Hand-over after the visit to the hydroponics and pool wholesaler.

They want a pen-type pocket pH meter under their own label for growers, pool owners, fish farms and schools. Users dip it in a tank or a sample tube, read it, rinse it and put it back in a pocket. Their present testers die from water inside or from a sensing tip that dried out. They expect to take 30,000 a year.

What they ask for:
- Range 0 to 14 pH, shown in steps of 0.1, in water from 0 to 50 °C. The user calibrates it in pH 7 buffer.
- Closed for the pocket, no more than 195 × 43 × 28 mm and 110 g with its cells.
- Protection to IP57, ready for use.
- At least 80 hours of use from cells sold in any shop. The owner changes them with one common hand tool at most.
- The tip must enter a tube with a 15 mm mouth and read in 20 mm of liquid.
- One key, worked by a wet thumb: a click that can be felt, at under 5 N.
- The tip is protected from knocks and stays moist in the pocket. Whatever covers it must hold against a 5 N pull and come off at under 20 N.
- The sensing part wears out first. The owner must be able to replace it without tools, and must not be able to fit it the wrong way round.

It sells in the lower middle of the market, so cost counts in every choice, but a leaking pen comes back to us.

The maker is a mid-sized instrument firm. It has machining, sheet metal, plastics and rubber moulding, press tools, die cutting, printing, board assembly and resin casting in house or close by. Platers, glassworks, ceramic firms, foundries and the usual catalogue suppliers are within reach.

---

**What the signal and the water ask for**

A pH electrode gives 59.16 mV per pH at 25 °C, so 0 to 14 pH is 7 × 59.16 = ±414 mV about its zero near pH 7. A step of 0.1 pH is 5.9 mV. A 12-bit converter over 2.5 V resolves 0.61 mV, which is enough. The hard part is the source resistance of the glass: the amplifier may draw only picoamps, and any damp film on the board is a leak. IP57 therefore protects the measurement as well as the electronics. A metre of water is 0.01 N/mm².

I choose a glass electrode over a solid-state sensor chip, which costs more and needs its own drive circuit. Glass must be guarded and kept wet, so the pen gets a long cap with a soaked pad.

**Where the cells go**

I allow 8 mA, which over 80 hours is 640 mAh. A 220 mAh coin cell would allow 2.8 mA. Two alkaline AAA cells hold about 1,000 mAh. AA cells would last longer but weigh 23 g each against 11.5 g; the pen comes to about 95 g with AAA, so AA would make it 118 g, over the limit.

Cells on either side of the display need 26 + 2 × 10.5 = 47 mm before any wall, over the 43 mm width. Cells above the board would make the capped pen about 210 mm long, against 195 mm. End to end behind the board, they need a lead from the battery cap back to the board, and the lower cell would run into the electrode's contacts. So they stand side by side behind the display. Tubes, board and display frame stack to 13.4 + 1 + 4 = 18.4 mm, which leaves 6.2 mm of the 24.6 mm housing for walls and gaps. With one cell turned over, a steel bridge in the battery cap joins them at the top, and both connections to the board lie at their lower ends. No wire crosses the joint.

**A sleeve with few ways in**

Two half shells would need a gasket down both sides. I make the body a one-piece ABS sleeve, 91 mm between its seams, and slide an ABS carrier with cell tubes, board and display into it from above. The wall is 1.8 mm at the mouth and thickens downwards to about 2.7 mm, because the long core needs 0.6° of draft.

The battery cap has an oval silicone ring of 1.5 mm cord, squeezed about 24% against the body's mouth. It is only 30 Shore A, so that it does not spread that wall. Snaps would be simpler than screws, but the load never stops. The springs give 2 × 3.5 N: 0.4 mm wire, five coils, 1.6 N/mm over 2.2 mm. Air warmed from 20 to 50 °C adds 0.010 N/mm² × 650 mm², about 7 N. ABS hooks would creep under that, so two M2 screws run through sealed holes into brass inserts in the carrier. The cap seats on the carrier, 0.4 mm clear of the body. The three lengths that set this seam can be out by 0.15 + 0.15 + 0.07 = 0.37 mm together, so with a 0.2 mm seam an extreme set of parts could touch there before the cap seats. Ribs inside it land on the cells if it is offered back to front.

The window is 1 mm clear polycarbonate, bonded in a rebate. A sliding push button would need a sealed shaft with friction, so the key is a rubber diaphragm, also bonded in a rebate. Black film laps both edges. The diaphragm pushes a captive plunger across 0.2 mm of play onto a 2.5 N tact switch with 0.25 mm travel. I estimate the rubber at 1.3 N/mm, so the key takes 2.5 + 0.45 × 1.3 = 3.1 N. With 0.5 mm more play it is 3.7 N. A post on the carrier backs the board behind the switch.

**An electrode the owner can change**

The module is a 12 mm ABS tube. Its 6 mm bulb ends 1.5 mm inside a slotted guard, and the 4 mm glass stem is gripped by two silicone plugs with reference gel between them. A porous alumina rod through the lower plug joins gel to sample. Epoxy closes the top under a header with two gilded pins.

A face seal under the module's flange would depend on how hard the owner screws. I use two radial O-rings in a threaded collar instead, squeezed about 20% however hard it is tightened. The collar clamps the flange onto the end of an M17 × 1.5 neck. Two tabs, 4 and 2.5 mm wide, enter their slots 1.5 mm before the pins meet their sockets, so the polarity is settled first. The sockets are flat phosphor-bronze forks, soldered to the board and reaching down through slots in the body's floor.

**Keeping the bulb wet**

The 70 mm cap snaps over two beads on the body's spigot, each biting 0.24 mm. In its foot, a foam pad soaked in potassium chloride solution takes the guard 2 mm deep and the bulb 0.5 mm. A silicone sleeve funnels the tip in and closes round it above the guard's slots. A small notch vents it, so that capping does not pump air at the junction.

**Making 30,000 a year**

At a 30 s cycle, 30,000 mouldings take 250 hours, so one cavity per part is enough.
- **ABS parts:** injection moulded. The body, battery cap and carrier need slides; the electrode cap pulls straight, its shallow snap grooves stripping off the core; the collar's core unscrews.
- **Pin header:** glass-filled PBT moulded round its pins, because wires are soldered on top of it.
- **Rubber parts:** compression moulded; the two plugs have rounded lead-ins.
- **Films, window and pad:** die-cut, which limits the film to single curvature.
- **Display frame, contacts, bridge and sockets:** pressed from strip and plated.
- **Pins:** cold headed.
- **Silver wires:** cut from coil and chloridised at the bench.
- **Cell springs:** coiled and nickel-plated.
- **Junction:** extruded and fired.

I buy the glass bulb, LCD, elastomer connectors, switch, screws, washers, inserts, cells and round O-rings.

**Order of assembly**

The electrode is built on its own. Packing and junction go on the stem; the bulb is filled, wired and sealed, then lowered into the shell. Gel, bung and header follow, then soldering, washing and potting. Switch and sockets are soldered and the board washed before the display is clamped on. Inserts and sprung contacts go into the carrier, the board is screwed on and soldered to the contacts, the carrier slides into the body, and two screws from inside the neck hold it. Window, plunger, diaphragm and film follow, then electrode and collar, then cells and battery cap. Each pen is leak-tested and calibrated before the wet cap goes on.

**Check against the brief**

- **Range and 0.1 pH steps:** to be tested on the board. On paper it fits: with the reference held at 1.25 V, the signal's ±0.45 V at 50 °C lies well inside the converter's 2.5 V.
- **Calibration in pH 7 buffer:** not shown. The board's software must give the one key a way to start it.
- **Water from 0 to 50 °C:** missed for a true 0.1 pH. There is no temperature compensation, and the slope changes by 25/298 = 8.4% at either end: 0.25 pH at pH 4, more further out. Before release, the electrode must get a sealed temperature sensor, and the crowded joint above it room for more contacts, so that the board can correct the slope, though this makes each spare dearer. The model does not yet have the sensor or the room for its contacts. How quickly it follows the water is to be tested.
- **Size:** met, 176 × 39 × 25 mm over film, beads and key, against 195 × 43 × 28 mm.
- **Mass:** met, about 95 g against 110 g.
- **IP57:** to be tested. It rests on two glued rebates, four round O-rings and the battery cap's ring, which I expect to relax to about 16% squeeze.
- **80 hours:** to be tested. The budget gives 1,000 / 8 = 125 hours, but only if the cells are drained to about 1 V each. The pair then gives 2 V, under the converter's 2.5 V, so the board needs a step-up circuit whose draw fits within the 8 mA.
- **Changing cells:** met, AAA cells and one 1.5 mm hex key, where one common tool is allowed.
- **15 mm mouth, 20 mm of liquid:** met. The tube is 12 mm across, 43 mm of it is free below the collar, and the guard slots end 9.5 mm above the tip.
- **Key under 5 N with a click:** 3.1 to 3.7 N worked, to be tested.
- **Cap pull of 5 to 20 N:** about 13 N estimated, to be tested.
- **Tip guarded and moist:** guard and cap cover the bulb, but knocks and moisture over weeks are to be tested.
- **Electrode changed by hand, one way round:** one way round, met, as the 4 mm tab cannot enter the other's 2.7 mm slot; by hand, about 0.35 N m at the collar estimated, to be tested.
- **Cost:** not costed. Parts, tools and assembly must be priced at 30,000 a year, and the wholesaler asked for a target.

One weak spot remains. With the electrode out, the floor slots lie open to the board, so as drawn it must be changed dry. That stays open: either a rubber seal, which the model lacks, closes round the sockets' stems above the slots, where the forks' jaws stay free to spring, or the wholesaler must say whether growers and pool owners can be held to a dry change.

design.py (build123d, millimetres) builds the pieces and their assembly, and ends with product, the parts list, where each made piece names the folder of its shop programs. Its other words: bodies: what moves as one, the first standing still; joins: how the copies of a body hold; joints: a tree, each at 0 in the pose drawn; after: joints that move first; holds_by: the pair that keeps a setting, or hand, or load; lifted: off the floor for this move; stops: copies that meet at the end of a range; followers: pushed along until they touch; order: each copy with the way it comes from, and how far; show: about six seconds of the product at work; stands: false if it is held, hung or bolted down; comes_out: pulls right out; bends: pressed aside as the other moves; in_place: wound, tied or threaded where it sits; yearly: how many are made in a year; spec: the ratings, loads, sizes and flows of such a product; fills: oil, gas, sand, potting or vacuum in a vessel, not drawn; tolerances: datums, sizes and fits that matter, by piece. Part 1 of 2:

FILE: design.py
"""Pen-type pocket pH meter, 0 to 14 pH: one key, two AAA cells, replaceable glass electrode."""

from functools import cache
from math import radians, sqrt, tan

from build123d import *


# Housing. Rows are (height, width). The heights of the body, and of all that it carries, count from its lower seam.
CAP_H, BODY_H, TOP_H = 70, 91, 14.7
SEAM_W, WIDTH, DEPTH = 31.6, 39, 24.6
CAP_ROWS = [(0, 21), (10, 21.6), (21, 22.5), (32, 24), (42, 26.2), (53, 28.7), (63, 30.8), (CAP_H, SEAM_W)]
BODY_ROWS = [(0, SEAM_W), (11, 32.5), (25, 33.9), (42, 36), (60, 37.8), (75, 38.6), (BODY_H, WIDTH)]
TOP_W, TOP_R, FOOT_R, SEAM_BREAK = 38.8, 1, 1.8, 0.15
CROWN_R, SIDE_R, CORNER_R = 110, 30, 7  # arcs of the cross-section
CAP_LEAN, DRAFT = 1.5, 0.6  # degrees: the cap's front and back, and the cores
WALL, BODY_WALL, CAP_WALL, FLOOR, INSIDE_R, LEAD_IN, PLAY = 1.6, 1.8, 1.5, 2, 0.6, 0.4, 0.1

# Face
BAND_W, BAND_START, BEAD_W, BEAD_H, BEAD_R, BEAD_CURL = 10, 1.8, 1, 0.35, 0.35, 1.3
BEZEL = [(BAND_W / 2, 57.3), (13, 59.4), (13.7, 83.2), (BAND_W / 2, 83.2)]
BEZEL_R, BEZEL_NECK_R = 2.7, 1.2
WINDOW_W, WINDOW_H, WINDOW_R, WINDOW_Z = 22, 17.6, 1, 71.5
KEY_D, KEY_ROUND_D, KEY_Z = 10, 13.8, 40.7
FILM = 0.254  # stock gauge, 10 mil
RECESS, CUT_PLAY, KEY_RISE, TOP_MARGIN = 0.2, 0.15, 0.35, 1.3
PANE_T, PANE_LAP = 1, 1.2
KEY_HOLE, KEY_WEB, KEY_FLANGE_D, KEY_FLANGE_T = 8.2, 0.85, 12, 0.85
PLUNGER_D, PLUNGER_CROWN, KEY_PLAY, SWITCH_TRAVEL = 7.8, 0.6, 0.2, 0.25  # the diaphragm takes up 0.5 more or less play

# Cap joints
SPIGOT_H, PLUG_H, TOP_WALL, CEILING, CELL_LEAD = 7, 4, 3.9, 11.7, 0.6
KEY_RIB_T, KEY_RIB_Y, GATE_D, GATE_DEPTH = 1.6, 5.7, 4, 0.4
RIM_GAP = 0.4  # the upper seam: the battery cap seats on the carrier, clear of the body by more than all three tolerances
SNAP_R, SNAP_ARC, SNAP_BITE, SNAP_Z = 2, 50, 0.24, 4.2  # two beads, 0.26 over the cap's mouth together
CAP_SCREW_X, CAP_SCREW_L, CAP_SCREW_PITCH, CAP_SCREW_SEAT = 14.2, 20, 0.4, 12.6  # ISO 4762 M2, plain under its head
COLUMN_D, INSERT_D, INSERT_L, INSERT_BOSS_H = 5.8, 3, 4, 10
WASHER_D, WASHER_T, SCREW_CORD, SCREW_GLAND, SCREW_POCKET = 5, 0.3, 1, 0.8, 1.4  # ISO 7089 M2, over a seal squeezed 20%
CAP_CORD, CAP_GLAND, CAP_GROOVE_W = 1.5, 1.15, 2  # radial seal of 30 Shore A, squeezed 24%
WELL_D, WELL_WALL, WELL_H, BARB, PAD_T = 12.4, 1, 8, 0.22, 6  # guard and bulb sink into the pad
SLEEVE_H, SLEEVE_WALL, SLEEVE_LEAD, WELL_GRIP = 21, 1.3, 0.7, 0.4
LIP_D, LIP_Z, LIP_H, VENT_D, FUNNEL_D, FUNNEL_RIM = 10.7, 15, 0.8, 1, 17.2, 0.6

# Chassis
CELL_D, CELL_L, CELL_X, CELL_Y = 10.3, 44.3, 6.2, 2.7  # IEC LR03 (AAA)
BAY_D, TUBE_D, CHASSIS_TOP = 10.8, 13.4, 84.5  # takes the largest LR03, 10.5 across
STRIP, DIMPLE_D, DIMPLE_H, CONTACT_W, CONTACT_CLEAR, LEG_W, LEG_L, LEG_HOLE = 0.3, 3, 0.5, 5, 0.5, 1, 2, 1.3
DECK_W, DECK_L, DECK_X, DECK_Z, SIGN_L, SIGN_W, SIGN_DEPTH, SIGN_Y = 4.8, 6.9, 13.6, 84, 2.6, 0.8, 0.4, 5
BRIDGE_W, BRIDGE_L, STUD_D, STUD_X, STUD_Y = 20, 11, 2, 1.8, -3.8  # the staked heads lie clear of a cell that leans in its tube
SPRING_D, SPRING_WIRE, SPRING_COILS, SPRING_FREE, SPRING_L = 3.6, 0.4, 5, 8.2, 6
SPINE_W, EAR_X, EAR_Z, RAIL_X, RAIL_Z, RAIL_L, RAIL_T = 22, 15.5, 45, 14.4, 54, 45, 1
SHELF_Z, SHELF_W, SHELF_T, WEB_T, FLOOR_SLOT = 2, 10, 1.5, 1.2, (6, 2.2)
BOARD_T, BOARD_W, BOARD_HEAD_W, BOARD_Z, BOARD_STEP, BOARD_TOP = 1, 24, 29, 7, 57, 86
BOARD_SCREWS = [(-8.5, 41), (8.5, 14)]
SCREW_D, SCREW_L, PILOT_D, CLEAR_D, BOSS_D = 2, 8, 1.6, 2.3, 4.4
LCD_W, LCD_H, LCD_GLASS, LCD_LEDGE, LCD_LIFT, ZEBRA_W, ZEBRA_SQUEEZE = 25, 23, 0.9, 2, 1.9, 1.8, 0.35
FRAME_R, FRAME_FOOT, FRAME_FOOT_Y, FRAME_LAP, FRAME_CLEAR = 0.2, 5, 8.5, 1, 0.4
CLINCH_W, CLINCH_L, CLINCH_XS, CLINCH_HOLE, BEND_K = 1.5, 1.5, (-10, 0, 10), 1.8, 0.38
SWITCH_W, SWITCH_BODY_H, SWITCH_H, SWITCH_STEM_D = 6, 3.5, 4.3, 3.5

# Electrode joint and module. The module's heights count from the top of its flange.
THREAD_D, PITCH, THREAD_L, NECK_H = 17, 1.5, 5.5, 9  # ISO 261 M17 x 1.5
CORD, GLAND, GROOVE_W, SEAL_Z = 1.2, 0.95, 1.6, 1.9  # radial seal on the neck, squeezed 21%
COLLAR_D, COLLAR_LIP, COLLAR_GAP, COLLAR_RIBS, RIB_R, RIB_H, RIB_L = 20.2, 1.5, 0.4, 16, 0.8, 0.35, 11.2
POCKET_D, SHELL_CORD, SHELL_GLAND, SHELL_GROOVE_W = 15.4, 1.5, 1.2, 2  # radial seal on the shell, squeezed 20%
SHELL_D, SHELL_BORE, SHELL_TOP, SHELL_L, FLANGE_D, FLANGE_T = 12, 9.6, 4.5, 48, 15.2, 1.5
TABS, TAB_H, TAB_R = [(-1, 4), (1, 2.5)], 4.5, 7.2  # side and width of the polarising tabs, which enter 1.5 ahead of the pins
LEDGE_Z, LEDGE_T, LEDGE_BORE, GUARD_BORE, GUARD_SLOT = -37, 1.2, (8.1, 6.7), (9, 7.8), 3.6  # the bulb passes the ledge
BULB_D, BULB_Z, STEM_D, STEM_BORE, STEM_X, STEM_TOP = 6, -43.5, 4, 2.6, -0.7, 0
PACKING_H, GRIP, BUNG_Z, BUNG_H, BUNG_STEP = 6, 0.2, -12, 4, 0.2
JUNCTION_D, JUNCTION_L, JUNCTION_X, JUNCTION_Z = 1.5, 12, 2.8, -41  # reaches past the air that stays over the slots
STEM_SEAL_H, HEADER_D, HEADER_T, HEADER_KEY, POUR_D, WIRE_HOLE = 4, 11, 2, 1.5, 3, 1.2
PIN_D, PIN_X, PIN_L, PIN_TAIL, PIN_COLLAR_D, PIN_COLLAR_T = 1.5, 3, 3.5, 3.9, 3, 0.9
WIRE_D, INNER_WIRE_L, REFERENCE_WIRE_L = 0.4, 50, 30
SOCKET_T, SOCKET_STEM, SOCKET_LEGS, PIN_ENTRY = 0.6, 1.2, (10.5, 13.5), 3
FORK_L, FORK_W, FORK_TIP_W, JAW_L, THROAT, LAND_GAP, LAND_L, FORK_MOUTH, FORK_LEAD = 10.8, 4.4, 3.4, 9.4, 1.8, 1.25, 0.4, 2.2, 1.2

SLOPE, LEAN = tan(radians(DRAFT)), tan(radians(CAP_LEAN))
SEAT = DEPTH / 2 - RECESS
BEAD_SAG = (BAND_W + BEAD_W) ** 2 / (8 * CROWN_R)
FOOT_Z = FLOOR - SPIGOT_H
CELL_Z = BODY_H + CEILING - STRIP - DIMPLE_H - CELL_L
BAY_Z = CELL_Z - SPRING_L - STRIP
INSERT_BOSS_Z = BODY_H - PLUG_H - INSERT_BOSS_H
BOARD_Y = CELL_Y - TUBE_D / 2
LCD_TOP = LCD_LIFT + 2 * LCD_GLASS
CLINCHES = [(x, side * (LCD_H / 2 + FRAME_R + STRIP / 2)) for x in CLINCH_XS for side in (-1, 1)]
FRAME_BEND = radians(90) * (FRAME_R + BEND_K * STRIP)
CLINCH_BLANK = BOARD_T - FRAME_R + FRAME_BEND + CLINCH_L
ZEBRA_Y = (LCD_H - ZEBRA_W) / 2
KEY_TRAVEL = KEY_PLAY + SWITCH_TRAVEL
KEY_TOP = FILM + KEY_RISE
PLUNGER_H = SEAT + KEY_TOP - KEY_WEB + BOARD_Y - BOARD_T - SWITCH_H - KEY_PLAY
KEY_SEAT = -KEY_FLANGE_T - KEY_FLANGE_D**2 / (8 * CROWN_R)
COLLAR_H = NECK_H + FLANGE_T + SHELL_GROOVE_W + COLLAR_LIP
COLLAR_THREAD_Z = THREAD_L - NECK_H - PITCH / 2
GLAND_R = SHELL_D / 2 + SHELL_GLAND
FLANGE_Z = CAP_H - SPIGOT_H - NECK_H
HEADER_Z = SHELL_TOP - HEADER_T / 2
PIN_Z = HEADER_Z + HEADER_T + PIN_COLLAR_T
FORK_Z = FLANGE_Z - CAP_H + PIN_Z + PIN_L - PIN_ENTRY
INNER_WIRE_X, REFERENCE_WIRE_Y = (PIN_COLLAR_D + WIRE_D) / 2 - PIN_X, (PIN_COLLAR_D + WIRE_D) / 2
SNAP_Y = DEPTH / 2 - SNAP_Z * LEAN - CAP_WALL + SNAP_BITE

UP, DOWN = (Align.CENTER, Align.CENTER, Align.MIN), (Align.CENTER, Align.CENTER, Align.MAX)
FROM_BASE = (Align.CENTER, Align.MIN)
FACE = Pos(0, -SEAT, 0) * Rot(90, 0, 0)
CAP_FACE = Pos(0, CAP_H * LEAN - SEAT, 0) * Rot(90 + CAP_LEAN, 0, 0)


def cap_depth(z):
    return DEPTH - 2 * (CAP_H - z) * LEAN


def chamber_r(z):
    return SHELL_BORE / 2 - (SHELL_TOP - z) * SLOPE


def mouth_r(z):
    return chamber_r(z) + BUNG_STEP


def section(width, depth=DEPTH, inset=0):
    """The housing's cross-section: crowned front and back, bowed sides, round corners."""
    crown, side, x, y = CROWN_R - inset, SIDE_R - inset, 0, 0
    for _ in range(12):
        x = width / 2 - SIDE_R + sqrt(side**2 - y**2)
        y = depth / 2 - CROWN_R + sqrt(crown**2 - x**2)
    corners = [(x, y), (x, -y), (-x, -y), (-x, y), (x, y)]
    with BuildSketch() as oval:
        with BuildLine():
            for start, end, radius in zip(corners, corners[1:], [side, crown] * 2):
                RadiusArc(start, end, radius)
        make_face()
        fillet(oval.vertices(), CORNER_R - inset)
    return oval.sketch


def lofted(rows):
    """A solid through sections (z, width, depth, inset)."""
    with BuildPart() as form:
        for z, *sizes in rows:
            with BuildSketch(Plane.XY.offset(z)):
                add(section(*sizes))
        loft()
    return form.part


def turned(*profile):
    """A solid of revolution through points (r, z)."""
    with BuildPart() as form:
        with BuildSketch(Plane.XZ):
            Polygon(*profile, align=None)
        revolve(axis=Axis.Z)
    return form.part


def snap_beads(reach):
    """Two lens-shaped beads whose crests lie so far before and behind the middle."""
    with BuildPart() as beads:
        with BuildSketch(Plane.XZ.rotated((0, 0, 90 - SNAP_ARC / 2))):
            with Locations((reach - SNAP_R, 0)):
                Circle(SNAP_R)
            with Locations((reach, 0)):
                Rectangle(1, 2 * SNAP_R, mode=Mode.INTERSECT)
        revolve(axis=Axis.Z, revolution_arc=SNAP_ARC)
        mirror(about=Plane.XZ)
    return beads.part


def crowned(outline, low, high):
    """The layer inside an outline between two heights over the film's curved seat."""
    with BuildPart() as layer:
        with BuildSketch(Plane.XZ), Locations((0, RECESS - CROWN_R)):
            Circle(CROWN_R - RECESS + high)
            Circle(CROWN_R - RECESS + low, mode=Mode.SUBTRACT)
        extrude(amount=2 * BODY_H, both=True)
        extrude(outline, amount=5, both=True, mode=Mode.INTERSECT)
    return layer.part


def panel_outline(grow=0):
    with BuildSketch() as outline:
        half = [(BAND_W / 2, 0), *BEZEL, (BAND_W / 2, BODY_H)]
        Polygon(*half, *[(-x, y) for x, y in reversed(half)], align=None)
        with Locations((0, KEY_Z)):
            Circle(KEY_ROUND_D / 2)
        fillet([v for v in outline.vertices() if abs(v.X) > WINDOW_W / 2], BEZEL_R)
        fillet([v for v in outline.vertices() if abs(v.X) < BAND_W / 2 + 0.1 and 1 < v.Y < BODY_H - 1], BEZEL_NECK_R)
        if grow:
            offset(amount=grow)
            Rectangle(WIDTH, BODY_H, align=FROM_BASE, mode=Mode.INTERSECT)
    return outline.sketch


def window_outline(grow=0):
    with BuildSketch() as outline, Locations((0, WINDOW_Z)):
        RectangleRounded(WINDOW_W + 2 * grow, WINDOW_H + 2 * grow, WINDOW_R + grow)
    return outline.sketch


@cache
def body_room():
    """The inside of the body, with the two pairs of rails that run out into the taper."""
    with BuildPart() as room:
        add(lofted([(z, w, DEPTH, BODY_WALL + (BODY_H - z) * SLOPE) for z, w in BODY_ROWS]))
        split(bisect_by=Plane.XY.offset(FLOOR))
        add(lofted([(z, w, cap_depth(CAP_H + z), CAP_WALL + PLAY + WALL) for z, w in ((FOOT_Z, CAP_ROWS[-2][1]), (FLOOR, SEAM_W))]))
        fillet(room.faces().sort_by(Axis.Z)[0].edges(), INSIDE_R)
        with BuildSketch(Plane.XY.offset(RAIL_Z)), Locations((0, CELL_Y)), GridLocations(2 * RAIL_X + 4, WALL + RAIL_T + 3 * PLAY, 2, 2):
            Rectangle(4, RAIL_T)
        extrude(amount=-RAIL_L, taper=-DRAFT, mode=Mode.SUBTRACT)
    return room.part


def neck_bore():
    radius, end = SHELL_D / 2 + PLAY, -SPIGOT_H - NECK_H
    return turned((0, -SPIGOT_H), (0, end), (radius, end), (radius - NECK_H * SLOPE, -SPIGOT_H))


def make_body():
    neck_end, seal_z = -SPIGOT_H - NECK_H, -SPIGOT_H - SEAL_Z
    root = THREAD_D / 2 + PLAY - GLAND
    with BuildPart() as bead:
        add(crowned(panel_outline(BEAD_W), -0.6, RECESS + BEAD_H + BEAD_SAG))
        add(crowned(panel_outline(), -1, 1), mode=Mode.SUBTRACT)
        tops = [f for f in bead.faces() if f.normal_at().Z > 0.9]
        fillet([e for f in tops for e in f.edges() if 1 < e.center().Y < BODY_H - 1], BEAD_R)
    with BuildPart() as body:
        add(lofted([(z, w) for z, w in BODY_ROWS]))
        chamfer(body.faces().filter_by(Axis.Z).edges(), SEAM_BREAK)
        # spigot and snap beads for the electrode cap
        add(lofted([(z - CAP_H, w, cap_depth(z), CAP_WALL + PLAY) for z, w in CAP_ROWS[-2:]]))
        chamfer(body.faces().sort_by(Axis.Z)[0].edges(), LEAD_IN)
        with BuildSketch(Plane.YZ), Locations((0, -SPIGOT_H)):
            Polygon((-DEPTH, DEPTH * SLOPE), (0, -1), (DEPTH, DEPTH * SLOPE), (0, 0.01), align=None)
        extrude(amount=WIDTH, both=True, mode=Mode.SUBTRACT)
        with Locations((0, 0, -SNAP_Z)):
            add(snap_beads(SNAP_Y))
        # threaded neck with its O-ring groove and polarising slots
        add(turned((0, FOOT_Z), (0, neck_end), (THREAD_D / 2 - 0.8, neck_end), (THREAD_D / 2, neck_end + 0.8),
                   (THREAD_D / 2, seal_z - GROOVE_W / 2), (root, seal_z - GROOVE_W / 2), (root, seal_z + GROOVE_W / 2),
                   (THREAD_D / 2, seal_z + GROOVE_W / 2), (THREAD_D / 2, FOOT_Z)))
        add(neck_bore(), mode=Mode.SUBTRACT)
        for side, width in TABS:
            with Locations((0, side * FLANGE_D / 2, neck_end)):
                Box(width + 2 * PLAY, 5, TAB_H + 0.3, align=UP, mode=Mode.SUBTRACT)
        add(body_room(), mode=Mode.SUBTRACT)
        # lead-in for the battery cap's seal
        chamfer(body.faces().sort_by(Axis.Z)[-1].inner_wires()[0].edges(), LEAD_IN)
        # funnelled slots in the floor for the sockets, and holes for the carrier's screws
        with BuildSketch(Plane.XY.offset(-SPIGOT_H)), GridLocations(2 * PIN_X, 0, 2, 1):
            SlotOverall(*FLOOR_SLOT, rotation=90)
        extrude(amount=FLOOR, taper=-8, mode=Mode.SUBTRACT)
        with Locations((0, 0, FOOT_Z)), GridLocations(0, 2 * CELL_Y, 1, 2):
            Hole(CLEAR_D / 2, FLOOR)
        # bead, panel seat, and rebated openings for window and key
        with Locations(FACE):
            add(bead.part)
            add(crowned(panel_outline(), 0, 1), mode=Mode.SUBTRACT)
            add(crowned(window_outline(PANE_LAP + CUT_PLAY), -PANE_T, 1), mode=Mode.SUBTRACT)
            add(crowned(window_outline(0.2), -2.5, 1), mode=Mode.SUBTRACT)
            with Locations((0, KEY_Z)):
                Cylinder(KEY_HOLE / 2, 6, mode=Mode.SUBTRACT)
            with Locations((0, KEY_Z, KEY_SEAT)):
                Cylinder(KEY_FLANGE_D / 2 + PLAY, BODY_WALL, align=UP, mode=Mode.SUBTRACT)
    return body.part


def screw_bays():
    """Two U shapes that reach in from the sides and round the cap screws."""
    with BuildSketch() as bays, GridLocations(2 * (CAP_SCREW_X + COLUMN_D), 0, 2, 1):
        SlotOverall(3 * COLUMN_D, COLUMN_D)
    return bays.sketch


def top_outline():
    with BuildSketch() as outline:
        add(section(TOP_W, DEPTH, TOP_MARGIN))
        add(screw_bays(), mode=Mode.SUBTRACT)
    return outline.sketch


def top_layer(thickness, play=0):
    """The band up the battery cap's front, over its edge and out over its top."""
    with BuildPart() as layer:
        with BuildSketch(Plane.YZ):
            for grow, mode in ((thickness, Mode.ADD), (0, Mode.SUBTRACT)):
                RectangleRounded(2 * (SEAT + grow), 2 * (TOP_H + grow), TOP_R + grow, mode=mode)
            with Locations((0, RIM_GAP)):
                Rectangle(DEPTH, DEPTH, align=(Align.MAX, Align.MIN), mode=Mode.INTERSECT)
        extrude(amount=BAND_W / 2 - play, both=True)
        with BuildSketch(Plane.XY.offset(TOP_H)):
            add(top_outline())
        extrude(amount=thickness)
    return layer.part


def screw_way():
    """A cap screw's hole, with the pocket for its seal and the counterbore for washer and head."""
    clear, pocket, floor = CLEAR_D / 2, SCREW_D / 2 + SCREW_GLAND, CAP_SCREW_SEAT - SCREW_POCKET
    return turned((0, -PLUG_H), (clear + 0.1, -PLUG_H), (clear, PLUG_H), (clear + 0.1, floor), (pocket, floor), (pocket, CAP_SCREW_SEAT),
                  (WASHER_D / 2 + 0.15, CAP_SCREW_SEAT), (WASHER_D / 2 + 0.2, TOP_H), (0, TOP_H))


def make_battery_cap(staked=True):
    curl_x, curl_z = BAND_W / 2 + 2 * BEAD_W, TOP_H - BEAD_CURL
    with BuildPart() as bead:
        with BuildSketch(Plane.XZ.offset(DEPTH / 2 + BEAD_H)):
            with Locations((curl_x, curl_z)):
                Circle(2 * BEAD_W)
                Circle(BEAD_W, mode=Mode.SUBTRACT)
                Rectangle(3, 3, align=(Align.MAX, Align.MIN), mode=Mode.INTERSECT)
            with Locations(((BAND_W + BEAD_W) / 2, 0)):
                Rectangle(BEAD_W, curl_z, align=FROM_BASE)
        extrude(amount=-BEAD_H - TOP_R)
        fillet([e for e in bead.faces().sort_by(Axis.Y)[0].edges() if e.length > 1.1 * BEAD_W], BEAD_R)
        split(bisect_by=Plane.XY.offset(TOP_H - 0.05), keep=Keep.BOTTOM)
        mirror(about=Plane.YZ)
    with BuildPart() as cap:
        add(lofted([(0, WIDTH), (TOP_H, TOP_W)]))
        fillet(cap.faces().sort_by(Axis.Z)[-1].edges(), TOP_R)
        add(bead.part)
        split(bisect_by=Plane.XY.offset(RIM_GAP))
        # spigot with its seal groove
        add(lofted([(z, WIDTH, DEPTH, BODY_WALL + PLAY - z * SLOPE) for z in (-PLUG_H, RIM_GAP)]))
        chamfer(cap.faces().sort_by(Axis.Z)[0].edges(), LEAD_IN)
        with BuildSketch(Plane.XY.offset(-PLUG_H / 2)):
            add(section(WIDTH))
            add(section(WIDTH, DEPTH, BODY_WALL + CAP_GLAND), mode=Mode.SUBTRACT)
        extrude(amount=CAP_GROOVE_W / 2, both=True, mode=Mode.SUBTRACT)
        with BuildPart(mode=Mode.SUBTRACT) as room:
            add(lofted([(z, WIDTH, DEPTH, TOP_WALL + (z + PLUG_H) * SLOPE) for z in (-PLUG_H, CEILING)]))
            fillet(room.faces().sort_by(Axis.Z)[-1].edges(), INSIDE_R)
            add(lofted([(z - PLUG_H, WIDTH, DEPTH, TOP_WALL - CELL_LEAD + z) for z in (0, 2 * CELL_LEAD)]))
            # key ribs: they land on the cells if the cap is offered back to front
            with BuildSketch(Plane.XY.offset(CEILING)), Locations((-CELL_X, -KEY_RIB_Y), (CELL_X, -KEY_RIB_Y)):
                Rectangle(KEY_RIB_T, TOP_WALL, align=(Align.CENTER, Align.MAX))
            extrude(amount=-CEILING - PLUG_H, taper=DRAFT, mode=Mode.SUBTRACT)
            # columns that the screws clamp onto the carrier
            with BuildSketch(Plane.XY.offset(CEILING)):
                add(screw_bays())
            extrude(amount=-CEILING - PLUG_H, taper=CAP_LEAN, mode=Mode.SUBTRACT)
        with GridLocations(2 * CAP_SCREW_X, 0, 2, 1):
            add(screw_way(), mode=Mode.SUBTRACT)
        # studs that are staked over the bridge
        with Locations((-STUD_X, STUD_Y, CEILING), (STUD_X, STUD_Y, CEILING)):
            Cylinder(STUD_D / 2, STRIP if staked else STRIP + 1.8, align=DOWN)
            if staked:
                with Locations((0, 0, -STRIP)):
                    Cylinder(0.75 * STUD_D, 0.8, align=DOWN)
        # the inlay's seat, and a dimple under it for the gate scar
        add(top_layer(1), mode=Mode.SUBTRACT)
        with Locations((0, 0, TOP_H)):
            Cone(GATE_D / 2 - GATE_DEPTH, GATE_D / 2, GATE_DEPTH, align=DOWN, mode=Mode.SUBTRACT)
    return cap.part


def make_electrode_cap():
    with BuildPart() as room:
        add(lofted([(z, w, cap_depth(z), CAP_WALL) for z, w in CAP_ROWS]))
        split(bisect_by=Plane.XY.offset(FLOOR))
        fillet(room.faces().sort_by(Axis.Z)[0].edges(), INSIDE_R)
    with BuildPart() as cap:
        add(lofted([(z, w, cap_depth(z)) for z, w in CAP_ROWS]))
        fillet(cap.faces().sort_by(Axis.Z)[0].edges(), FOOT_R)
        chamfer(cap.faces().sort_by(Axis.Z)[-1].edges(), SEAM_BREAK)
        add(room.part, mode=Mode.SUBTRACT)
        with Locations((0, 0, CAP_H - SNAP_Z)):
            add(snap_beads(SNAP_Y), mode=Mode.SUBTRACT)
        # well for the pad, with a tapered rim and a barb for the sleeve
        inner, outer, lean, rim = WELL_D / 2, WELL_D / 2 + WELL_WALL, WELL_H * tan(radians(1)), FLOOR + WELL_H
        add(turned((inner - lean, FLOOR), (outer + lean, FLOOR), (outer, rim - 2.2), (outer + BARB, rim - 2), (outer - WELL_GRIP, rim), (inner, rim)))
        # beads, and the inlay's seat between them
        across = Plane(CAP_FACE * Rot(-90, 0, 0))
        with BuildSketch(across):
            Rectangle(BAND_W, 1, align=(Align.CENTER, Align.MAX))
        extrude(amount=2 * CAP_H, mode=Mode.SUBTRACT)
        with BuildSketch(across.offset(BAND_START)) as beads:
            edge, crest = BAND_W / 2, -RECESS - BEAD_H
            half = [(edge, 0), (edge + 0.22, crest), (edge + BEAD_W - 0.15, crest), (edge + BEAD_W + 0.5, 1)]
            Polygon(*half, *[(-x, y) for x, y in reversed(half)], align=None)
            fillet(beads.vertices().group_by(Axis.Y)[0], BEAD_R)
        extrude(amount=CAP_H)
        split(bisect_by=Plane.XY.offset(CAP_H), keep=Keep.BOTTOM)
    return cap.part


def make_face_panel():
    with BuildPart() as panel:
        add(crowned(panel_outline(-CUT_PLAY), 0, FILM))
        with BuildSketch():
            add(window_outline())
            with Locations((0, KEY_Z)):
                Circle(KEY_D / 2 + CUT_PLAY)
        extrude(amount=2, both=True, mode=Mode.SUBTRACT)
    return panel.part


def make_top_inlay():
    return top_layer(FILM, CUT_PLAY)


def make_cap_inlay():
    with BuildPart() as inlay:
        with BuildSketch():
            Rectangle(BAND_W - 2 * CUT_PLAY, CAP_H - BAND_START - 2 * SEAM_BREAK, align=FROM_BASE)
        extrude(amount=FILM)
    return inlay.part


def make_window():
    return crowned(window_outline(PANE_LAP), -PANE_T, 0)


def make_key_diaphragm():
    """A pillow on a sealing flange. Heights count from the panel's seat."""
    hole, rim, flange, lap = KEY_HOLE / 2, KEY_D / 2, KEY_FLANGE_D / 2, KEY_SEAT + KEY_FLANGE_T
    return turned((0, KEY_TOP - KEY_WEB), (hole - KEY_RISE, KEY_TOP - KEY_WEB), (hole, KEY_SEAT),
                  (flange, KEY_SEAT), (flange, lap), (rim, lap), (rim - KEY_RISE, KEY_TOP), (0, KEY_TOP))


def make_key_plunger():
    flat, rim = SWITCH_STEM_D / 2, PLUNGER_D / 2
    return turned((0, 0), (flat, 0), (rim, PLUNGER_CROWN), (rim, PLUNGER_H - PLUNGER_CROWN), (flat, PLUNGER_H), (0, PLUNGER_H))


def make_cap_seal():
    path = section(WIDTH, DEPTH, BODY_WALL + CAP_GLAND / 2).wire()
    with BuildPart() as seal:
        with BuildSketch(Plane(path @ 0, x_dir=(0, 0, 1), z_dir=path % 0)):
            Circle(CAP_CORD / 2)
        sweep(path=path)
    return seal.part


def make_cap_sleeve():
    bore, lip, mouth = WELL_D / 2 + WELL_WALL - WELL_GRIP, LIP_D / 2, FUNNEL_D / 2
    outer = bore + SLEEVE_WALL
    with BuildPart() as sleeve:
        # a lead-in for the well below, a funnel for the electrode above the lip
        with BuildSketch(Plane.XZ) as profile:
            Polygon((bore, 3 * SLEEVE_LEAD), (bore + SLEEVE_LEAD, 0), (outer, 0), (outer, (LIP_Z + SLEEVE_H) / 2), (mouth + FUNNEL_RIM, SLEEVE_H),
                    (mouth, SLEEVE_H), (lip, LIP_Z + LIP_H / 2), (lip, LIP_Z - LIP_H / 2), (bore, LIP_Z - 1.5 * LIP_H), align=None)
            fillet(profile.vertices().group_by(Axis.X)[0], 0.5)
        revolve(axis=Axis.Z)
        # vent notch, so that capping pumps no air through the junction
        with Locations((0, lip, LIP_Z)):
            Cylinder(VENT_D / 2, SLEEVE_H, mode=Mode.SUBTRACT)
    return sleeve.part


def make_wet_pad():
    with BuildPart() as pad:
        Cylinder(WELL_D / 2 + WELL_GRIP, PAD_T, align=UP)
    return pad.part


def cell_bay():
    height = BODY_H - BAY_Z
    return turned((0, 0), (BAY_D / 2, 0), (BAY_D / 2 + height * SLOPE, height), (0, height))


def make_carrier():
    spine = Plane.XZ.offset(-CELL_Y)
    bays = [(-CELL_X, CELL_Y, BAY_Z), (CELL_X, CELL_Y, BAY_Z)]
    bay_h, foot_h = CHASSIS_TOP - BAY_Z, SHELF_Z + SHELF_T - 2 * PLAY - FOOT_Z
    with BuildPart() as carrier:
        # spine, with the ears that sit in the body's rails
        with BuildSketch(spine):
            half = [(SPINE_W / 2, FOOT_Z), (RAIL_X - 1.5, EAR_Z - 3), (EAR_X, EAR_Z), (EAR_X, RAIL_Z)]
            Polygon(*half, *[(-x, z) for x, z in reversed(half)], align=None)
        extrude(amount=WALL / 2, both=True)
        # reliefs behind the sockets' forks
        with Locations((0, 0, FOOT_Z)), GridLocations(2 * PIN_X, 0, 2, 1):
            Box(FLOOR_SLOT[1], FORK_W + 2 * LEAD_IN, SHELF_Z - FOOT_Z, align=UP, mode=Mode.SUBTRACT)
        # cell tubes, drafted underneath from the spine, with windows that the contacts go in by
        with BuildPart():
            with BuildSketch(Plane.XY.offset(CHASSIS_TOP)), Locations((-CELL_X, CELL_Y), (CELL_X, CELL_Y)):
                Circle(TUBE_D / 2)
            extrude(amount=-bay_h - 2 * FLOOR)
            for tilt in (-3, 3):
                split(bisect_by=Plane(Pos(0, CELL_Y, BAY_Z - FLOOR) * Rot(tilt, 0, 0)))
        with Locations(*bays):
            Box(CONTACT_W + 0.4, TUBE_D, SPRING_FREE + 1, align=(Align.CENTER, Align.MAX, Align.MIN), mode=Mode.SUBTRACT)
        # bosses for the board, and a post behind the switch
        with BuildSketch(Plane.XZ.offset(-BOARD_Y)):
            with Locations(*BOARD_SCREWS):
                Circle(BOSS_D / 2)
            with Locations((0, KEY_Z)):
                SlotOverall(SWITCH_W, 1.1, rotation=90)
        extrude(amount=-TUBE_D / 2, taper=-DRAFT)
        with Locations(Plane.XZ.offset(-BOARD_Y)), Locations(*BOARD_SCREWS):
            Hole(PILOT_D / 2)
        # decks beside the tubes' mouths, sunk with the pole that must show
        with BuildSketch(Plane.XZ), Locations((0, DECK_Z - WALL / 2)), GridLocations(2 * DECK_X, 0, 2, 1):
            Rectangle(DECK_W, WALL)
        extrude(amount=-DECK_L, taper=DRAFT)
        with BuildSketch(Plane.XY.offset(DECK_Z)):
            for side, turn in ((-1, 0), (-1, 90), (1, 0)):
                with Locations((side * CAP_SCREW_X, SIGN_Y)):
                    Rectangle(SIGN_L, SIGN_W, rotation=turn)
        extrude(amount=-SIGN_DEPTH, mode=Mode.SUBTRACT)
        # bosses for the cap screws' inserts
        with BuildPart():
            with Locations((0, 0, BODY_H - PLUG_H)), GridLocations(2 * CAP_SCREW_X, 0, 2, 1):
                Cylinder(COLUMN_D / 2, INSERT_BOSS_H, align=DOWN)
            split(bisect_by=Plane.XY.offset(INSERT_BOSS_Z + 0.2).rotated((-3, 0, 0)))
            # relief for the gate scar
            with Locations((CAP_SCREW_X + COLUMN_D / 2, 0, INSERT_BOSS_Z)):
                Box(1.4, COLUMN_D, FLOOR - 0.2, align=UP, mode=Mode.SUBTRACT)
        # each insert's seat has a lead-in and a shoulder
        seat, core, depth = INSERT_D / 2, CLEAR_D / 2, INSERT_BOSS_H - FLOOR
        with Locations((0, 0, BODY_H - PLUG_H)), GridLocations(2 * CAP_SCREW_X, 0, 2, 1):
            add(turned((0, 0), (0, -depth), (core, -depth), (core, -INSERT_L), (seat, -INSERT_L), (seat, -LEAD_IN), (seat + LEAD_IN / 2, 0)), mode=Mode.SUBTRACT)
        with Locations(*bays):
            add(cell_bay(), mode=Mode.SUBTRACT)
        # shelf, slotted to steady the sockets' stems
        with BuildPart():
            with BuildSketch(spine), Locations((0, SHELF_Z)):
                Rectangle(SHELF_W, SHELF_T, align=FROM_BASE)
            extrude(amount=2 * CELL_Y + BOSS_D / 2 + LEAD_IN, taper=DRAFT)
            with BuildSketch(Plane.XZ.offset(-SOCKET_STEM)), Locations((-PIN_X, SHELF_Z), (PIN_X, SHELF_Z)):
                Rectangle(SOCKET_T + 4 * PLAY, 3 * SHELF_T)
            extrude(amount=DEPTH / 2, taper=-DRAFT, mode=Mode.SUBTRACT)
        # two webbed bosses under it, screwed to the body's floor
        with BuildSketch(Plane.XY.offset(FOOT_Z)):
            Rectangle(WEB_T, 2 * CELL_Y)
        extrude(amount=foot_h, taper=-DRAFT)
        with Locations((0, 0, FOOT_Z)), GridLocations(0, 2 * CELL_Y, 1, 2):
            Cone(BOSS_D / 2, BOSS_D / 2 + foot_h * SLOPE, foot_h, align=UP)
            Cylinder(PILOT_D / 2, SCREW_L - 1, align=UP, mode=Mode.SUBTRACT)
    return carrier.part


def board_outline():
    with BuildSketch() as outline:
        half = [(BOARD_W / 2, BOARD_Z), (BOARD_W / 2, BOARD_STEP - 3), (BOARD_HEAD_W / 2, BOARD_STEP), (BOARD_HEAD_W / 2, BOARD_TOP)]
        Polygon(*half, *[(-x, y) for x, y in reversed(half)], align=None)
        fillet(outline.vertices(), 1)
    return outline.sketch


def make_board():
    with BuildPart() as board:
        with BuildSketch():
            add(board_outline())
            with Locations(*BOARD_SCREWS):
                Circle(CLEAR_D / 2, mode=Mode.SUBTRACT)
            with Locations((0, WINDOW_Z)), Locations(*CLINCHES):
                Circle(CLINCH_HOLE / 2, mode=Mode.SUBTRACT)
            with Locations(*[(x, z) for x in (-PIN_X, PIN_X) for z in SOCKET_LEGS]):
                Circle(LEG_HOLE / 2, mode=Mode.SUBTRACT)
            with Locations((0, BAY_Z + STRIP / 2)), GridLocations(2 * CELL_X, 0, 2, 1):
                Circle(LEG_HOLE / 2, mode=Mode.SUBTRACT)
        extrude(amount=BOARD_T)
    return board.part


def make_lcd():
    with BuildPart() as lcd:
        Box(LCD_W, LCD_H - 2 * LCD_LEDGE, LCD_GLASS, align=DOWN)
        Box(LCD_W, LCD_H, LCD_GLASS, align=UP)
    return lcd.part


def make_elastomer_connector():
    with BuildPart() as strip:
        Box(LCD_W - 1, ZEBRA_W, LCD_LIFT + LCD_GLASS + ZEBRA_SQUEEZE, align=UP)
    return strip.part


def make_lcd_frame(clinched=True):
    def channel(span, low):
        with BuildSketch() as profile:
            for grow, mode in ((STRIP, Mode.ADD), (0, Mode.SUBTRACT)):
                RectangleRounded(span + 2 * (FRAME_R + grow), 2 * (LCD_TOP + grow), FRAME_R + grow, mode=mode)
            with Locations((0, low)):
                Rectangle(WIDTH, WIDTH, align=FROM_BASE, mode=Mode.INTERSECT)
        return profile.sketch

    with BuildPart() as frame:
        # face, and the flanges that keep the connectors upright
        with BuildSketch(Plane.YZ):
            add(channel(LCD_H, FRAME_CLEAR))
        extrude(amount=LCD_W / 2, both=True)
        # four feet that stand on the board and set the connectors' squeeze
        with BuildSketch(Plane.XZ.offset(FRAME_FOOT_Y), Plane.XZ.offset(-FRAME_FOOT_Y)):
            add(channel(LCD_W, 0))
        extrude(amount=FRAME_FOOT / 2, both=True)
        # three tabs beside each connector, folded over behind the board
        with BuildSketch(*[Plane.YZ.offset(x) for x in CLINCH_XS]):
            if clinched:
                with Locations((0, (LCD_TOP - BOARD_T) / 2)):
                    for grow, mode in ((STRIP, Mode.ADD), (0, Mode.SUBTRACT)):
                        RectangleRounded(LCD_H + 2 * (FRAME_R + grow), LCD_TOP + BOARD_T + 2 * grow, FRAME_R + grow, mode=mode)
                Rectangle(LCD_H - 2 * CLINCH_L, DEPTH, mode=Mode.SUBTRACT)
            else:
                add(channel(LCD_H, -CLINCH_BLANK))
        extrude(amount=CLINCH_W / 2, both=True)
        with BuildSketch():
            RectangleRounded(LCD_W - 2 * FRAME_LAP, WINDOW_H + 1, 0.5)
        extrude(amount=2 * LCD_TOP, mode=Mode.SUBTRACT)
    return frame.part


def make_switch():
    with BuildPart() as switch:
        Box(SWITCH_W, SWITCH_W, SWITCH_BODY_H, align=UP)
        with Locations((0, 0, SWITCH_H / 2 - SWITCH_TRAVEL)):
            Cylinder(SWITCH_STEM_D / 2 + 0.05, SWITCH_H, align=UP, mode=Mode.SUBTRACT)
    return switch.part


def rod(diameter, length, bore=0):
    with BuildPart() as piece:
        Cylinder(diameter / 2, length, align=UP)
        if bore:
            Hole(bore / 2)
    return piece.part


def contact_outline():
    with BuildSketch() as outline:
        # the plate stops short of the board; only its leg reaches it
        with Locations((0, CONTACT_CLEAR - TUBE_D / 2)):
            RectangleRounded(CONTACT_W, (TUBE_D + CONTACT_W) / 2 - CONTACT_CLEAR, 1, align=FROM_BASE)
        with Locations((0, -TUBE_D / 2)):
            RectangleRounded(LEG_W, 2 * LEG_L, 0.3)
    return outline.sketch


def make_cell_contact():
    with BuildPart() as contact:
        extrude(contact_outline(), amount=STRIP)
    return contact.part


def make_cell_spring():
    return rod(SPRING_D, SPRING_L, SPRING_D - 2 * SPRING_WIRE)


def make_bridge():
    with BuildPart() as bridge:
        with BuildSketch():
            RectangleRounded(BRIDGE_W, BRIDGE_L, 2)
            with Locations((-STUD_X, STUD_Y), (STUD_X, STUD_Y)):
                Circle(STUD_D / 2 + PLAY, mode=Mode.SUBTRACT)
        extrude(amount=STRIP)
        for z, mode in ((STRIP, Mode.ADD), (0, Mode.SUBTRACT)):
            with Locations((-CELL_X, CELL_Y, z), (CELL_X, CELL_Y, z)):
                Cone(DIMPLE_D / 2 + DIMPLE_H, DIMPLE_D / 2, DIMPLE_H, align=UP, mode=mode)
    return bridge.part


def make_cell():
    with BuildPart() as cell:
        Cylinder(CELL_D / 2, CELL_L - 1.2, align=UP)
        chamfer(cell.edges().filter_by(GeomType.CIRCLE), 0.4)
        Cylinder(1.85, CELL_L, align=UP)
    return cell.part


def make_screw():
    with BuildPart() as screw:
        add(turned((0, -SCREW_L), (0.2, -SCREW_L), (SCREW_D / 2, 1.6 - SCREW_L), (SCREW_D / 2, 0), (1.9, 0), (1.9, 0.96), (1.3, 1.66), (0, 1.66)))
        with Locations((0, 0, 0.8)):
            for turn in (0, 90):
                Box(2, 0.45, 1, rotation=(0, 0, turn), align=UP, mode=Mode.SUBTRACT)
    return screw.part


def make_cap_screw():
    with BuildPart() as screw:
        add(turned((0, -CAP_SCREW_L), (0.75, -CAP_SCREW_L), (SCREW_D / 2, 0.25 - CAP_SCREW_L), (SCREW_D / 2, 0), (1.9, 0), (1.9, 1.8), (1.75, 2), (0, 2)))
        with BuildSketch(Plane.XY.offset(2)):
            RegularPolygon(0.75, 6, major_radius=False)
        extrude(amount=-1.1, mode=Mode.SUBTRACT)
    return screw.part


def make_insert():
    with BuildPart() as insert:
        Cylinder(INSERT_D / 2, INSERT_L, align=DOWN)
        Hole(SCREW_D / 2)
    return insert.part


def o_ring(bore, cord):
    with BuildPart() as ring:
        Torus((bore + cord) / 2, cord / 2)
    return ring.part


def socket_outline():
    """A tuning fork on a slender stem, which lets it follow the pin, and a foot with two solder legs."""
    low, high = SOCKET_LEGS[0] - LEG_W / 2, SOCKET_LEGS[1] + LEG_W / 2
    jaw = [(0, JAW_L), (THROAT / 2, JAW_L), (THROAT / 2, 2 * FORK_LEAD), (LAND_GAP / 2, FORK_LEAD + LAND_L), (LAND_GAP / 2, FORK_LEAD),
           (FORK_MOUTH / 2, 0), (FORK_TIP_W / 2, 0), (FORK_W / 2, JAW_L - THROAT / 2), (FORK_W / 2, FORK_L), (0, FORK_L)]
    with BuildSketch() as outline:
        with Locations((0, FORK_Z)):
            Polygon(*jaw, align=None)
        mirror(about=Plane.YZ)
        with Locations((0, FORK_Z + FORK_L)):
            Rectangle(SOCKET_STEM, high - FORK_Z - FORK_L, align=FROM_BASE)
        with Locations((BOARD_Y, low)):
            Rectangle(-BOARD_Y, high - low, align=Align.MIN)
        with Locations(*[(BOARD_Y, z) for z in SOCKET_LEGS]):
            Rectangle(2 * LEG_L, LEG_W)
        root = FORK_Z + JAW_L
        fillet([v for v in outline.vertices() if abs(v.Y - root) > PLAY and abs(v.X - BOARD_Y) > PLAY], SOCKET_T / 2)
        fillet([v for v in outline.vertices() if abs(v.Y - root) < PLAY], THROAT / 2 - PLAY)
    return outline.sketch


def make_socket():
    with BuildPart() as socket:
        extrude(socket_outline(), amount=SOCKET_T)
    return socket.part


def make_collar():
    outer, mouth, pocket = COLLAR_D / 2, THREAD_D / 2 + PLAY, POCKET_D / 2
    bore, lip, seat = SHELL_D / 2 + PLAY, COLLAR_LIP - COLLAR_H, -NECK_H - FLANGE_T
    with BuildPart() as collar:
        add(turned((0, 0), (0, -COLLAR_H), (outer - COLLAR_H * LEAN, -COLLAR_H), (outer, 0)))
        fillet(collar.faces().sort_by(Axis.Z)[0].edges(), 1.2)
        with PolarLocations(outer + RIB_H - RIB_R, COLLAR_RIBS):
            Cone(RIB_R - 0.28, RIB_R, RIB_L, align=DOWN)
        split(bisect_by=Plane.XY.offset(-COLLAR_GAP), keep=Keep.BOTTOM)
        # lip, seal bore, the cone that leads the ring in and clamps the flange, thread, and the bore for the neck's ring
        add(turned((0, -COLLAR_GAP), (0, -COLLAR_H), (bore, -COLLAR_H), (bore, lip), (GLAND_R, lip), (GLAND_R, seat), (pocket, seat + pocket - GLAND_R),
                   (pocket, -NECK_H - 0.5), (THREAD_D / 2, -NECK_H - 0.5), (THREAD_D / 2, COLLAR_THREAD_Z), (mouth - 0.03, COLLAR_THREAD_Z),
                   (mouth + 0.02, -COLLAR_GAP - 0.5), (mouth + 0.3, -COLLAR_GAP)), mode=Mode.SUBTRACT)
    return collar.part


def make_electrode_shell():
    outer, flange, ledge = SHELL_D / 2, FLANGE_D / 2, LEDGE_Z - LEDGE_T
    tip, rim, guard_h = outer - (SHELL_L - FLANGE_T) * SLOPE, outer - SHELL_TOP * SLOPE, SHELL_L + ledge
    with BuildPart() as shell:
        # polarising tabs, chamfered to find their slots
        for side, width in TABS:
            with BuildSketch(Plane.XZ.offset(-side * (outer - 0.8))) as tab:
                Trapezoid(width, TAB_H, 90 - DRAFT, align=FROM_BASE)
                chamfer(tab.vertices().group_by(Axis.Y)[-1], LEAD_IN)
            extrude(amount=-side * outer)
        Cone(TAB_R, TAB_R - TAB_H * LEAN, TAB_H, align=UP, mode=Mode.INTERSECT)
        # tube, with a step for the bung, a ledge for the packing, and the flange's cone
        add(turned((mouth_r(SHELL_TOP), SHELL_TOP), (mouth_r(BUNG_Z), BUNG_Z), (chamber_r(BUNG_Z), BUNG_Z), (chamber_r(LEDGE_Z), LEDGE_Z),
                   (0, LEDGE_Z), (0, -SHELL_L), (tip - LEAD_IN, -SHELL_L), (tip, 2 * LEAD_IN - SHELL_L), (outer, -FLANGE_T), (GLAND_R, -FLANGE_T),
                   (flange, flange - GLAND_R - FLANGE_T), (flange, 0), (outer, 0), (rim, SHELL_TOP - LEAD_IN), (rim - LEAD_IN / 2, SHELL_TOP)))
        # relief for the gate scar on the neck's end, a flat for the shell's own, and the header's keyway
        with Locations((outer, 0)):
            Box(2, 3, 0.5, align=(Align.MIN, Align.CENTER, Align.MAX), mode=Mode.SUBTRACT)
        with Locations((-GLAND_R + PLAY, 0)):
            Box(2, SHELL_D, 2 * FLANGE_T, align=(Align.MAX, Align.CENTER, Align.MAX), mode=Mode.SUBTRACT)
        with Locations((0, 0, SHELL_TOP)):
            Box(HEADER_KEY + PLAY, HEADER_D / 2 + PLAY, HEADER_T / 2 + PLAY, align=(Align.CENTER, Align.MAX, Align.MAX), mode=Mode.SUBTRACT)
        # guard: a way for the bulb, room round it, and two slots that let the sample in
        with BuildSketch(Plane.XY.offset(ledge)):
            SlotOverall(*LEDGE_BORE)
        extrude(amount=LEDGE_T, mode=Mode.SUBTRACT)
        with BuildSketch(Plane.XY.offset(ledge)):
            SlotOverall(*GUARD_BORE)
        extrude(amount=-guard_h, taper=-DRAFT, mode=Mode.SUBTRACT)
        with BuildSketch(Plane.YZ) as slot:
            with Locations((0, -SHELL_L)):
                Trapezoid(GUARD_SLOT, guard_h - 0.3, 88, align=FROM_BASE)
            fillet(slot.vertices().group_by(Axis.Y)[-1], 1)
        extrude(amount=SHELL_D, both=True, mode=Mode.SUBTRACT)
    return shell.part


def stopper(radius, height, second, diameter):
    """A rubber plug that grips the stem, with rounded lead-ins and a second hole."""
    with BuildPart() as plug:
        Cylinder(radius + GRIP, height, align=UP)
        with Locations((STEM_X, 0)):
            Hole(STEM_D / 2 - GRIP)
        fillet(plug.edges().filter_by(GeomType.CIRCLE), LEAD_IN)
        with Locations(second):
            Hole(diameter / 2)
    return plug.part


def make_packing():
    return stopper(chamber_r(LEDGE_Z + PACKING_H), PACKING_H, (JUNCTION_X, 0), JUNCTION_D - GRIP)


def make_bung():
    return stopper(mouth_r(BUNG_Z + BUNG_H), BUNG_H, (PIN_X, REFERENCE_WIRE_Y), WIRE_D - 0.05)


def make_glass_bulb():
    with BuildPart() as bulb:
        for ball, neck, mode in ((BULB_D, STEM_D, Mode.ADD), (BULB_D - 0.4, STEM_BORE, Mode.SUBTRACT)):
            Sphere(ball / 2, mode=mode)
            Cylinder(neck / 2, STEM_TOP - BULB_Z, align=UP, mode=mode)
    return bulb.part


def make_junction():
    return rod(JUNCTION_D, JUNCTION_L)


def make_inner_wire():
    return rod(WIRE_D, INNER_WIRE_L)


def make_reference_wire():
    return rod(WIRE_D, REFERENCE_WIRE_L)


def make_stem_plug():
    with BuildPart() as plug:
        Cylinder(STEM_BORE / 2, STEM_SEAL_H, align=DOWN)
        with Locations((INNER_WIRE_X - STEM_X, 0)):
            Hole(WIRE_D / 2)
    return plug.part


PIN_PROFILE = [(0, -PIN_TAIL), (PIN_D / 2, -PIN_TAIL), (PIN_D / 2, -PIN_COLLAR_T), (PIN_COLLAR_D / 2 - 0.1, -PIN_COLLAR_T),
               (PIN_COLLAR_D / 2, 0.1 - PIN_COLLAR_T), (PIN_COLLAR_D / 2, -0.1), (PIN_COLLAR_D / 2 - 0.1, 0), (PIN_D / 2, 0),
               (PIN_D / 2, PIN_L - 0.5), (PIN_D / 2 - 0.25, PIN_L), (0, PIN_L)]


def make_contact_pin():
    return turned(*PIN_PROFILE)

def make_potting():
    floor = BUNG_Z + BUNG_H
    with BuildPart() as potting:
        add(turned((0, floor), (mouth_r(floor), floor), (mouth_r(HEADER_Z), HEADER_Z), (0, HEADER_Z)))
        with Locations((STEM_X, 0, STEM_TOP)):
            Cylinder(STEM_D / 2, STEM_TOP - BULB_Z, align=DOWN, mode=Mode.SUBTRACT)
        with Locations((-PIN_X, 0, PIN_Z), (PIN_X, 0, PIN_Z)):
            add(make_contact_pin(), mode=Mode.SUBTRACT)
        with Locations((INNER_WIRE_X, 0), (PIN_X, REFERENCE_WIRE_Y)):
            Hole(WIRE_D / 2 + 0.02)
    return potting.part


def make_pin_header():
    with BuildPart() as header:
        Cylinder(HEADER_D / 2, HEADER_T / 2, align=UP)
        Cylinder(mouth_r(SHELL_TOP) - PLAY, HEADER_T / 2, align=DOWN)
        chamfer(header.faces().sort_by(Axis.Z)[-1].edges(), LEAD_IN)
        # key that squares the pins to the shell's tabs
        Box(HEADER_KEY, HEADER_D / 2 - PLAY, HEADER_T / 2, align=(Align.CENTER, Align.MAX, Align.MAX))
        with GridLocations(2 * PIN_X, 0, 2, 1):
            Hole(PIN_D / 2)
        # the wires come up beside the pins' collars; the resin goes in by one hole and the air out by the other
        Hole(POUR_D / 2)
        with Locations((PIN_X, (PIN_COLLAR_D + WIRE_HOLE) / 2)):
            Hole(WIRE_HOLE / 2)
    return header.part


if __name__ == "__main__":
    seam, top, module = Pos(0, 0, CAP_H), Pos(0, 0, CAP_H + BODY_H), Pos(0, 0, FLANGE_Z)
    board = seam * Pos(0, BOARD_Y, 0) * Rot(90, 0, 0)
    display, key = board * Pos(0, WINDOW_Z, BOARD_T), board * Pos(0, KEY_Z, BOARD_T)
    sides = (-1, 1)
    seats = [top * Pos(side * CAP_SCREW_X, 0, CAP_SCREW_SEAT) for side in sides]
    assembly = Compound(children=[
        seam * make_body(),  # Body-1
        seam * FACE * make_face_panel(),  # Face panel-1
        seam * FACE * make_window(),  # Window-1
        seam * FACE * Pos(0, KEY_Z, 0) * make_key_diaphragm(),  # Key diaphragm-1
        key * Pos(0, 0, SWITCH_H + KEY_PLAY) * make_key_plunger(),  # Key plunger-1
        top * make_battery_cap(),  # Battery cap-1
        top * make_top_inlay(),  # Top inlay-1
        top * Pos(0, 0, -PLUG_H / 2) * make_cap_seal(),  # Cap seal-1
        top * Pos(0, 0, CEILING) * Rot(0, 180, 0) * make_bridge(),  # Bridge-1
        *[seat * Pos(0, 0, WASHER_T) * make_cap_screw() for seat in seats],  # Cap screw
        *[seat * rod(WASHER_D, WASHER_T, SCREW_D + 0.2) for seat in seats],  # Washer
        *[seat * Pos(0, 0, SCREW_CORD / 2 - SCREW_POCKET) * o_ring(SCREW_D, SCREW_CORD) for seat in seats],  # Screw O-ring
        *[top * Pos(side * CAP_SCREW_X, 0, -PLUG_H) * make_insert() for side in sides],  # Insert
        Pos(0, 0, 0) * make_electrode_cap(),  # Electrode cap-1
        CAP_FACE * Pos(0, BAND_START, 0) * make_cap_inlay(),  # Cap inlay-1
        Pos(0, 0, FLOOR) * make_cap_sleeve(),  # Cap sleeve-1
        Pos(0, 0, FLOOR) * make_wet_pad(),  # Wet pad-1
        seam * make_carrier(),  # Carrier-1
        board * make_board(),  # Board-1
        display * Pos(0, 0, LCD_LIFT + LCD_GLASS) * make_lcd(),  # LCD-1
        *[display * Pos(0, side * ZEBRA_Y, 0) * make_elastomer_connector() for side in sides],  # Elastomer connector
        display * make_lcd_frame(),  # LCD frame-1
        key * make_switch(),  # Switch-1
        key * Pos(0, 0, SWITCH_H / 2) * rod(SWITCH_STEM_D, SWITCH_H / 2),  # Switch stem-1
        *[board * Pos(x, z, BOARD_T) * make_screw() for x, z in BOARD_SCREWS],  # Screw
        seam * Pos(0, CELL_Y, -SPIGOT_H) * Rot(180, 0, 0) * make_screw(),  # Screw-3
        seam * Pos(0, -CELL_Y, -SPIGOT_H) * Rot(180, 0, 0) * make_screw(),  # Screw-4
        *[seam * Pos(side * CELL_X, CELL_Y, BAY_Z) * make_cell_contact() for side in sides],  # Cell contact
        *[seam * Pos(side * CELL_X, CELL_Y, BAY_Z + STRIP) * make_cell_spring() for side in sides],  # Cell spring
        seam * Pos(-CELL_X, CELL_Y, CELL_Z) * make_cell(),  # Cell-1
        seam * Pos(CELL_X, CELL_Y, CELL_Z + CELL_L) * Rot(180, 0, 0) * make_cell(),  # Cell-2
        *[seam * Location(Plane.YZ.offset(side * PIN_X - SOCKET_T / 2)) * make_socket() for side in sides],  # Socket
        seam * Pos(0, 0, -SPIGOT_H) * make_collar(),  # Collar-1
        seam * Pos(0, 0, -SPIGOT_H - SEAL_Z) * o_ring(15, CORD),  # Neck O-ring-1
        module * Pos(0, 0, -FLANGE_T - SHELL_GROOVE_W / 2) * o_ring(SHELL_D, SHELL_CORD),  # Electrode O-ring-1
        module * make_electrode_shell(),  # Electrode shell-1
        module * Pos(0, 0, LEDGE_Z) * make_packing(),  # Packing-1
        module * Pos(0, 0, BUNG_Z) * make_bung(),  # Bung-1
        module * Pos(STEM_X, 0, BULB_Z) * make_glass_bulb(),  # Glass bulb-1
        module * Pos(STEM_X, 0, STEM_TOP) * make_stem_plug(),  # Stem plug-1
        module * Pos(JUNCTION_X, 0, JUNCTION_Z) * make_junction(),  # Junction-1
        module * Pos(INNER_WIRE_X, 0, PIN_Z - INNER_WIRE_L) * make_inner_wire(),  # Inner wire-1
        module * Pos(PIN_X, REFERENCE_WIRE_Y, PIN_Z - REFERENCE_WIRE_L) * make_reference_wire(),  # Reference wire-1
        *[module * Pos(side * PIN_X, 0, PIN_Z) * make_contact_pin() for side in sides],  # Contact pin
        module * make_potting(),  # Potting-1
        module * Pos(0, 0, SHELL_TOP) * make_pin_header(),  # Pin header-1
    ])


def made(name, material, finish, **more):
    return {name: {"folder": name.lower().replace(" ", "_"), "material": material, "finish": finish, **more}}


YELLOW, BLACK, GREY = "#f5b81c plastic", "#0c0c0e plastic", "dark grey plastic"
ABOVE, BELOW, FRONT, BACK = [0, 0, 1], [0, 0, -1], [0, -1, 0], [0, 1, 0]
NECK_THREAD = {"male": True, "d": THREAD_D, "pitch": PITCH, "from": [0, 0, -SPIGOT_H - NECK_H], "to": [0, 0, THREAD_L - SPIGOT_H - NECK_H]}
COLLAR_THREAD = {"male": False, "d": THREAD_D, "pitch": PITCH, "from": [0, 0, COLLAR_THREAD_Z], "to": [0, 0, -NECK_H - 0.5]}
UNSCREWED, UNPLUGGED, TOP_OFF, CELL_OUT = 360 * (NECK_H + COLLAR_THREAD_Z) / PITCH, 12, 22, 35
UNDONE = round(360 * (CAP_SCREW_L - WASHER_T - CAP_SCREW_SEAT - PLUG_H) / CAP_SCREW_PITCH)

product = {
    "name": "Pen-type pocket pH meter",
    "yearly": 30000,
    "stands": False,
    "pieces": {
        **made("Body", "ABS", YELLOW, threads=[NECK_THREAD]),
        **made("Battery cap", "ABS", YELLOW, set=True),
        **made("Electrode cap", "ABS", YELLOW),
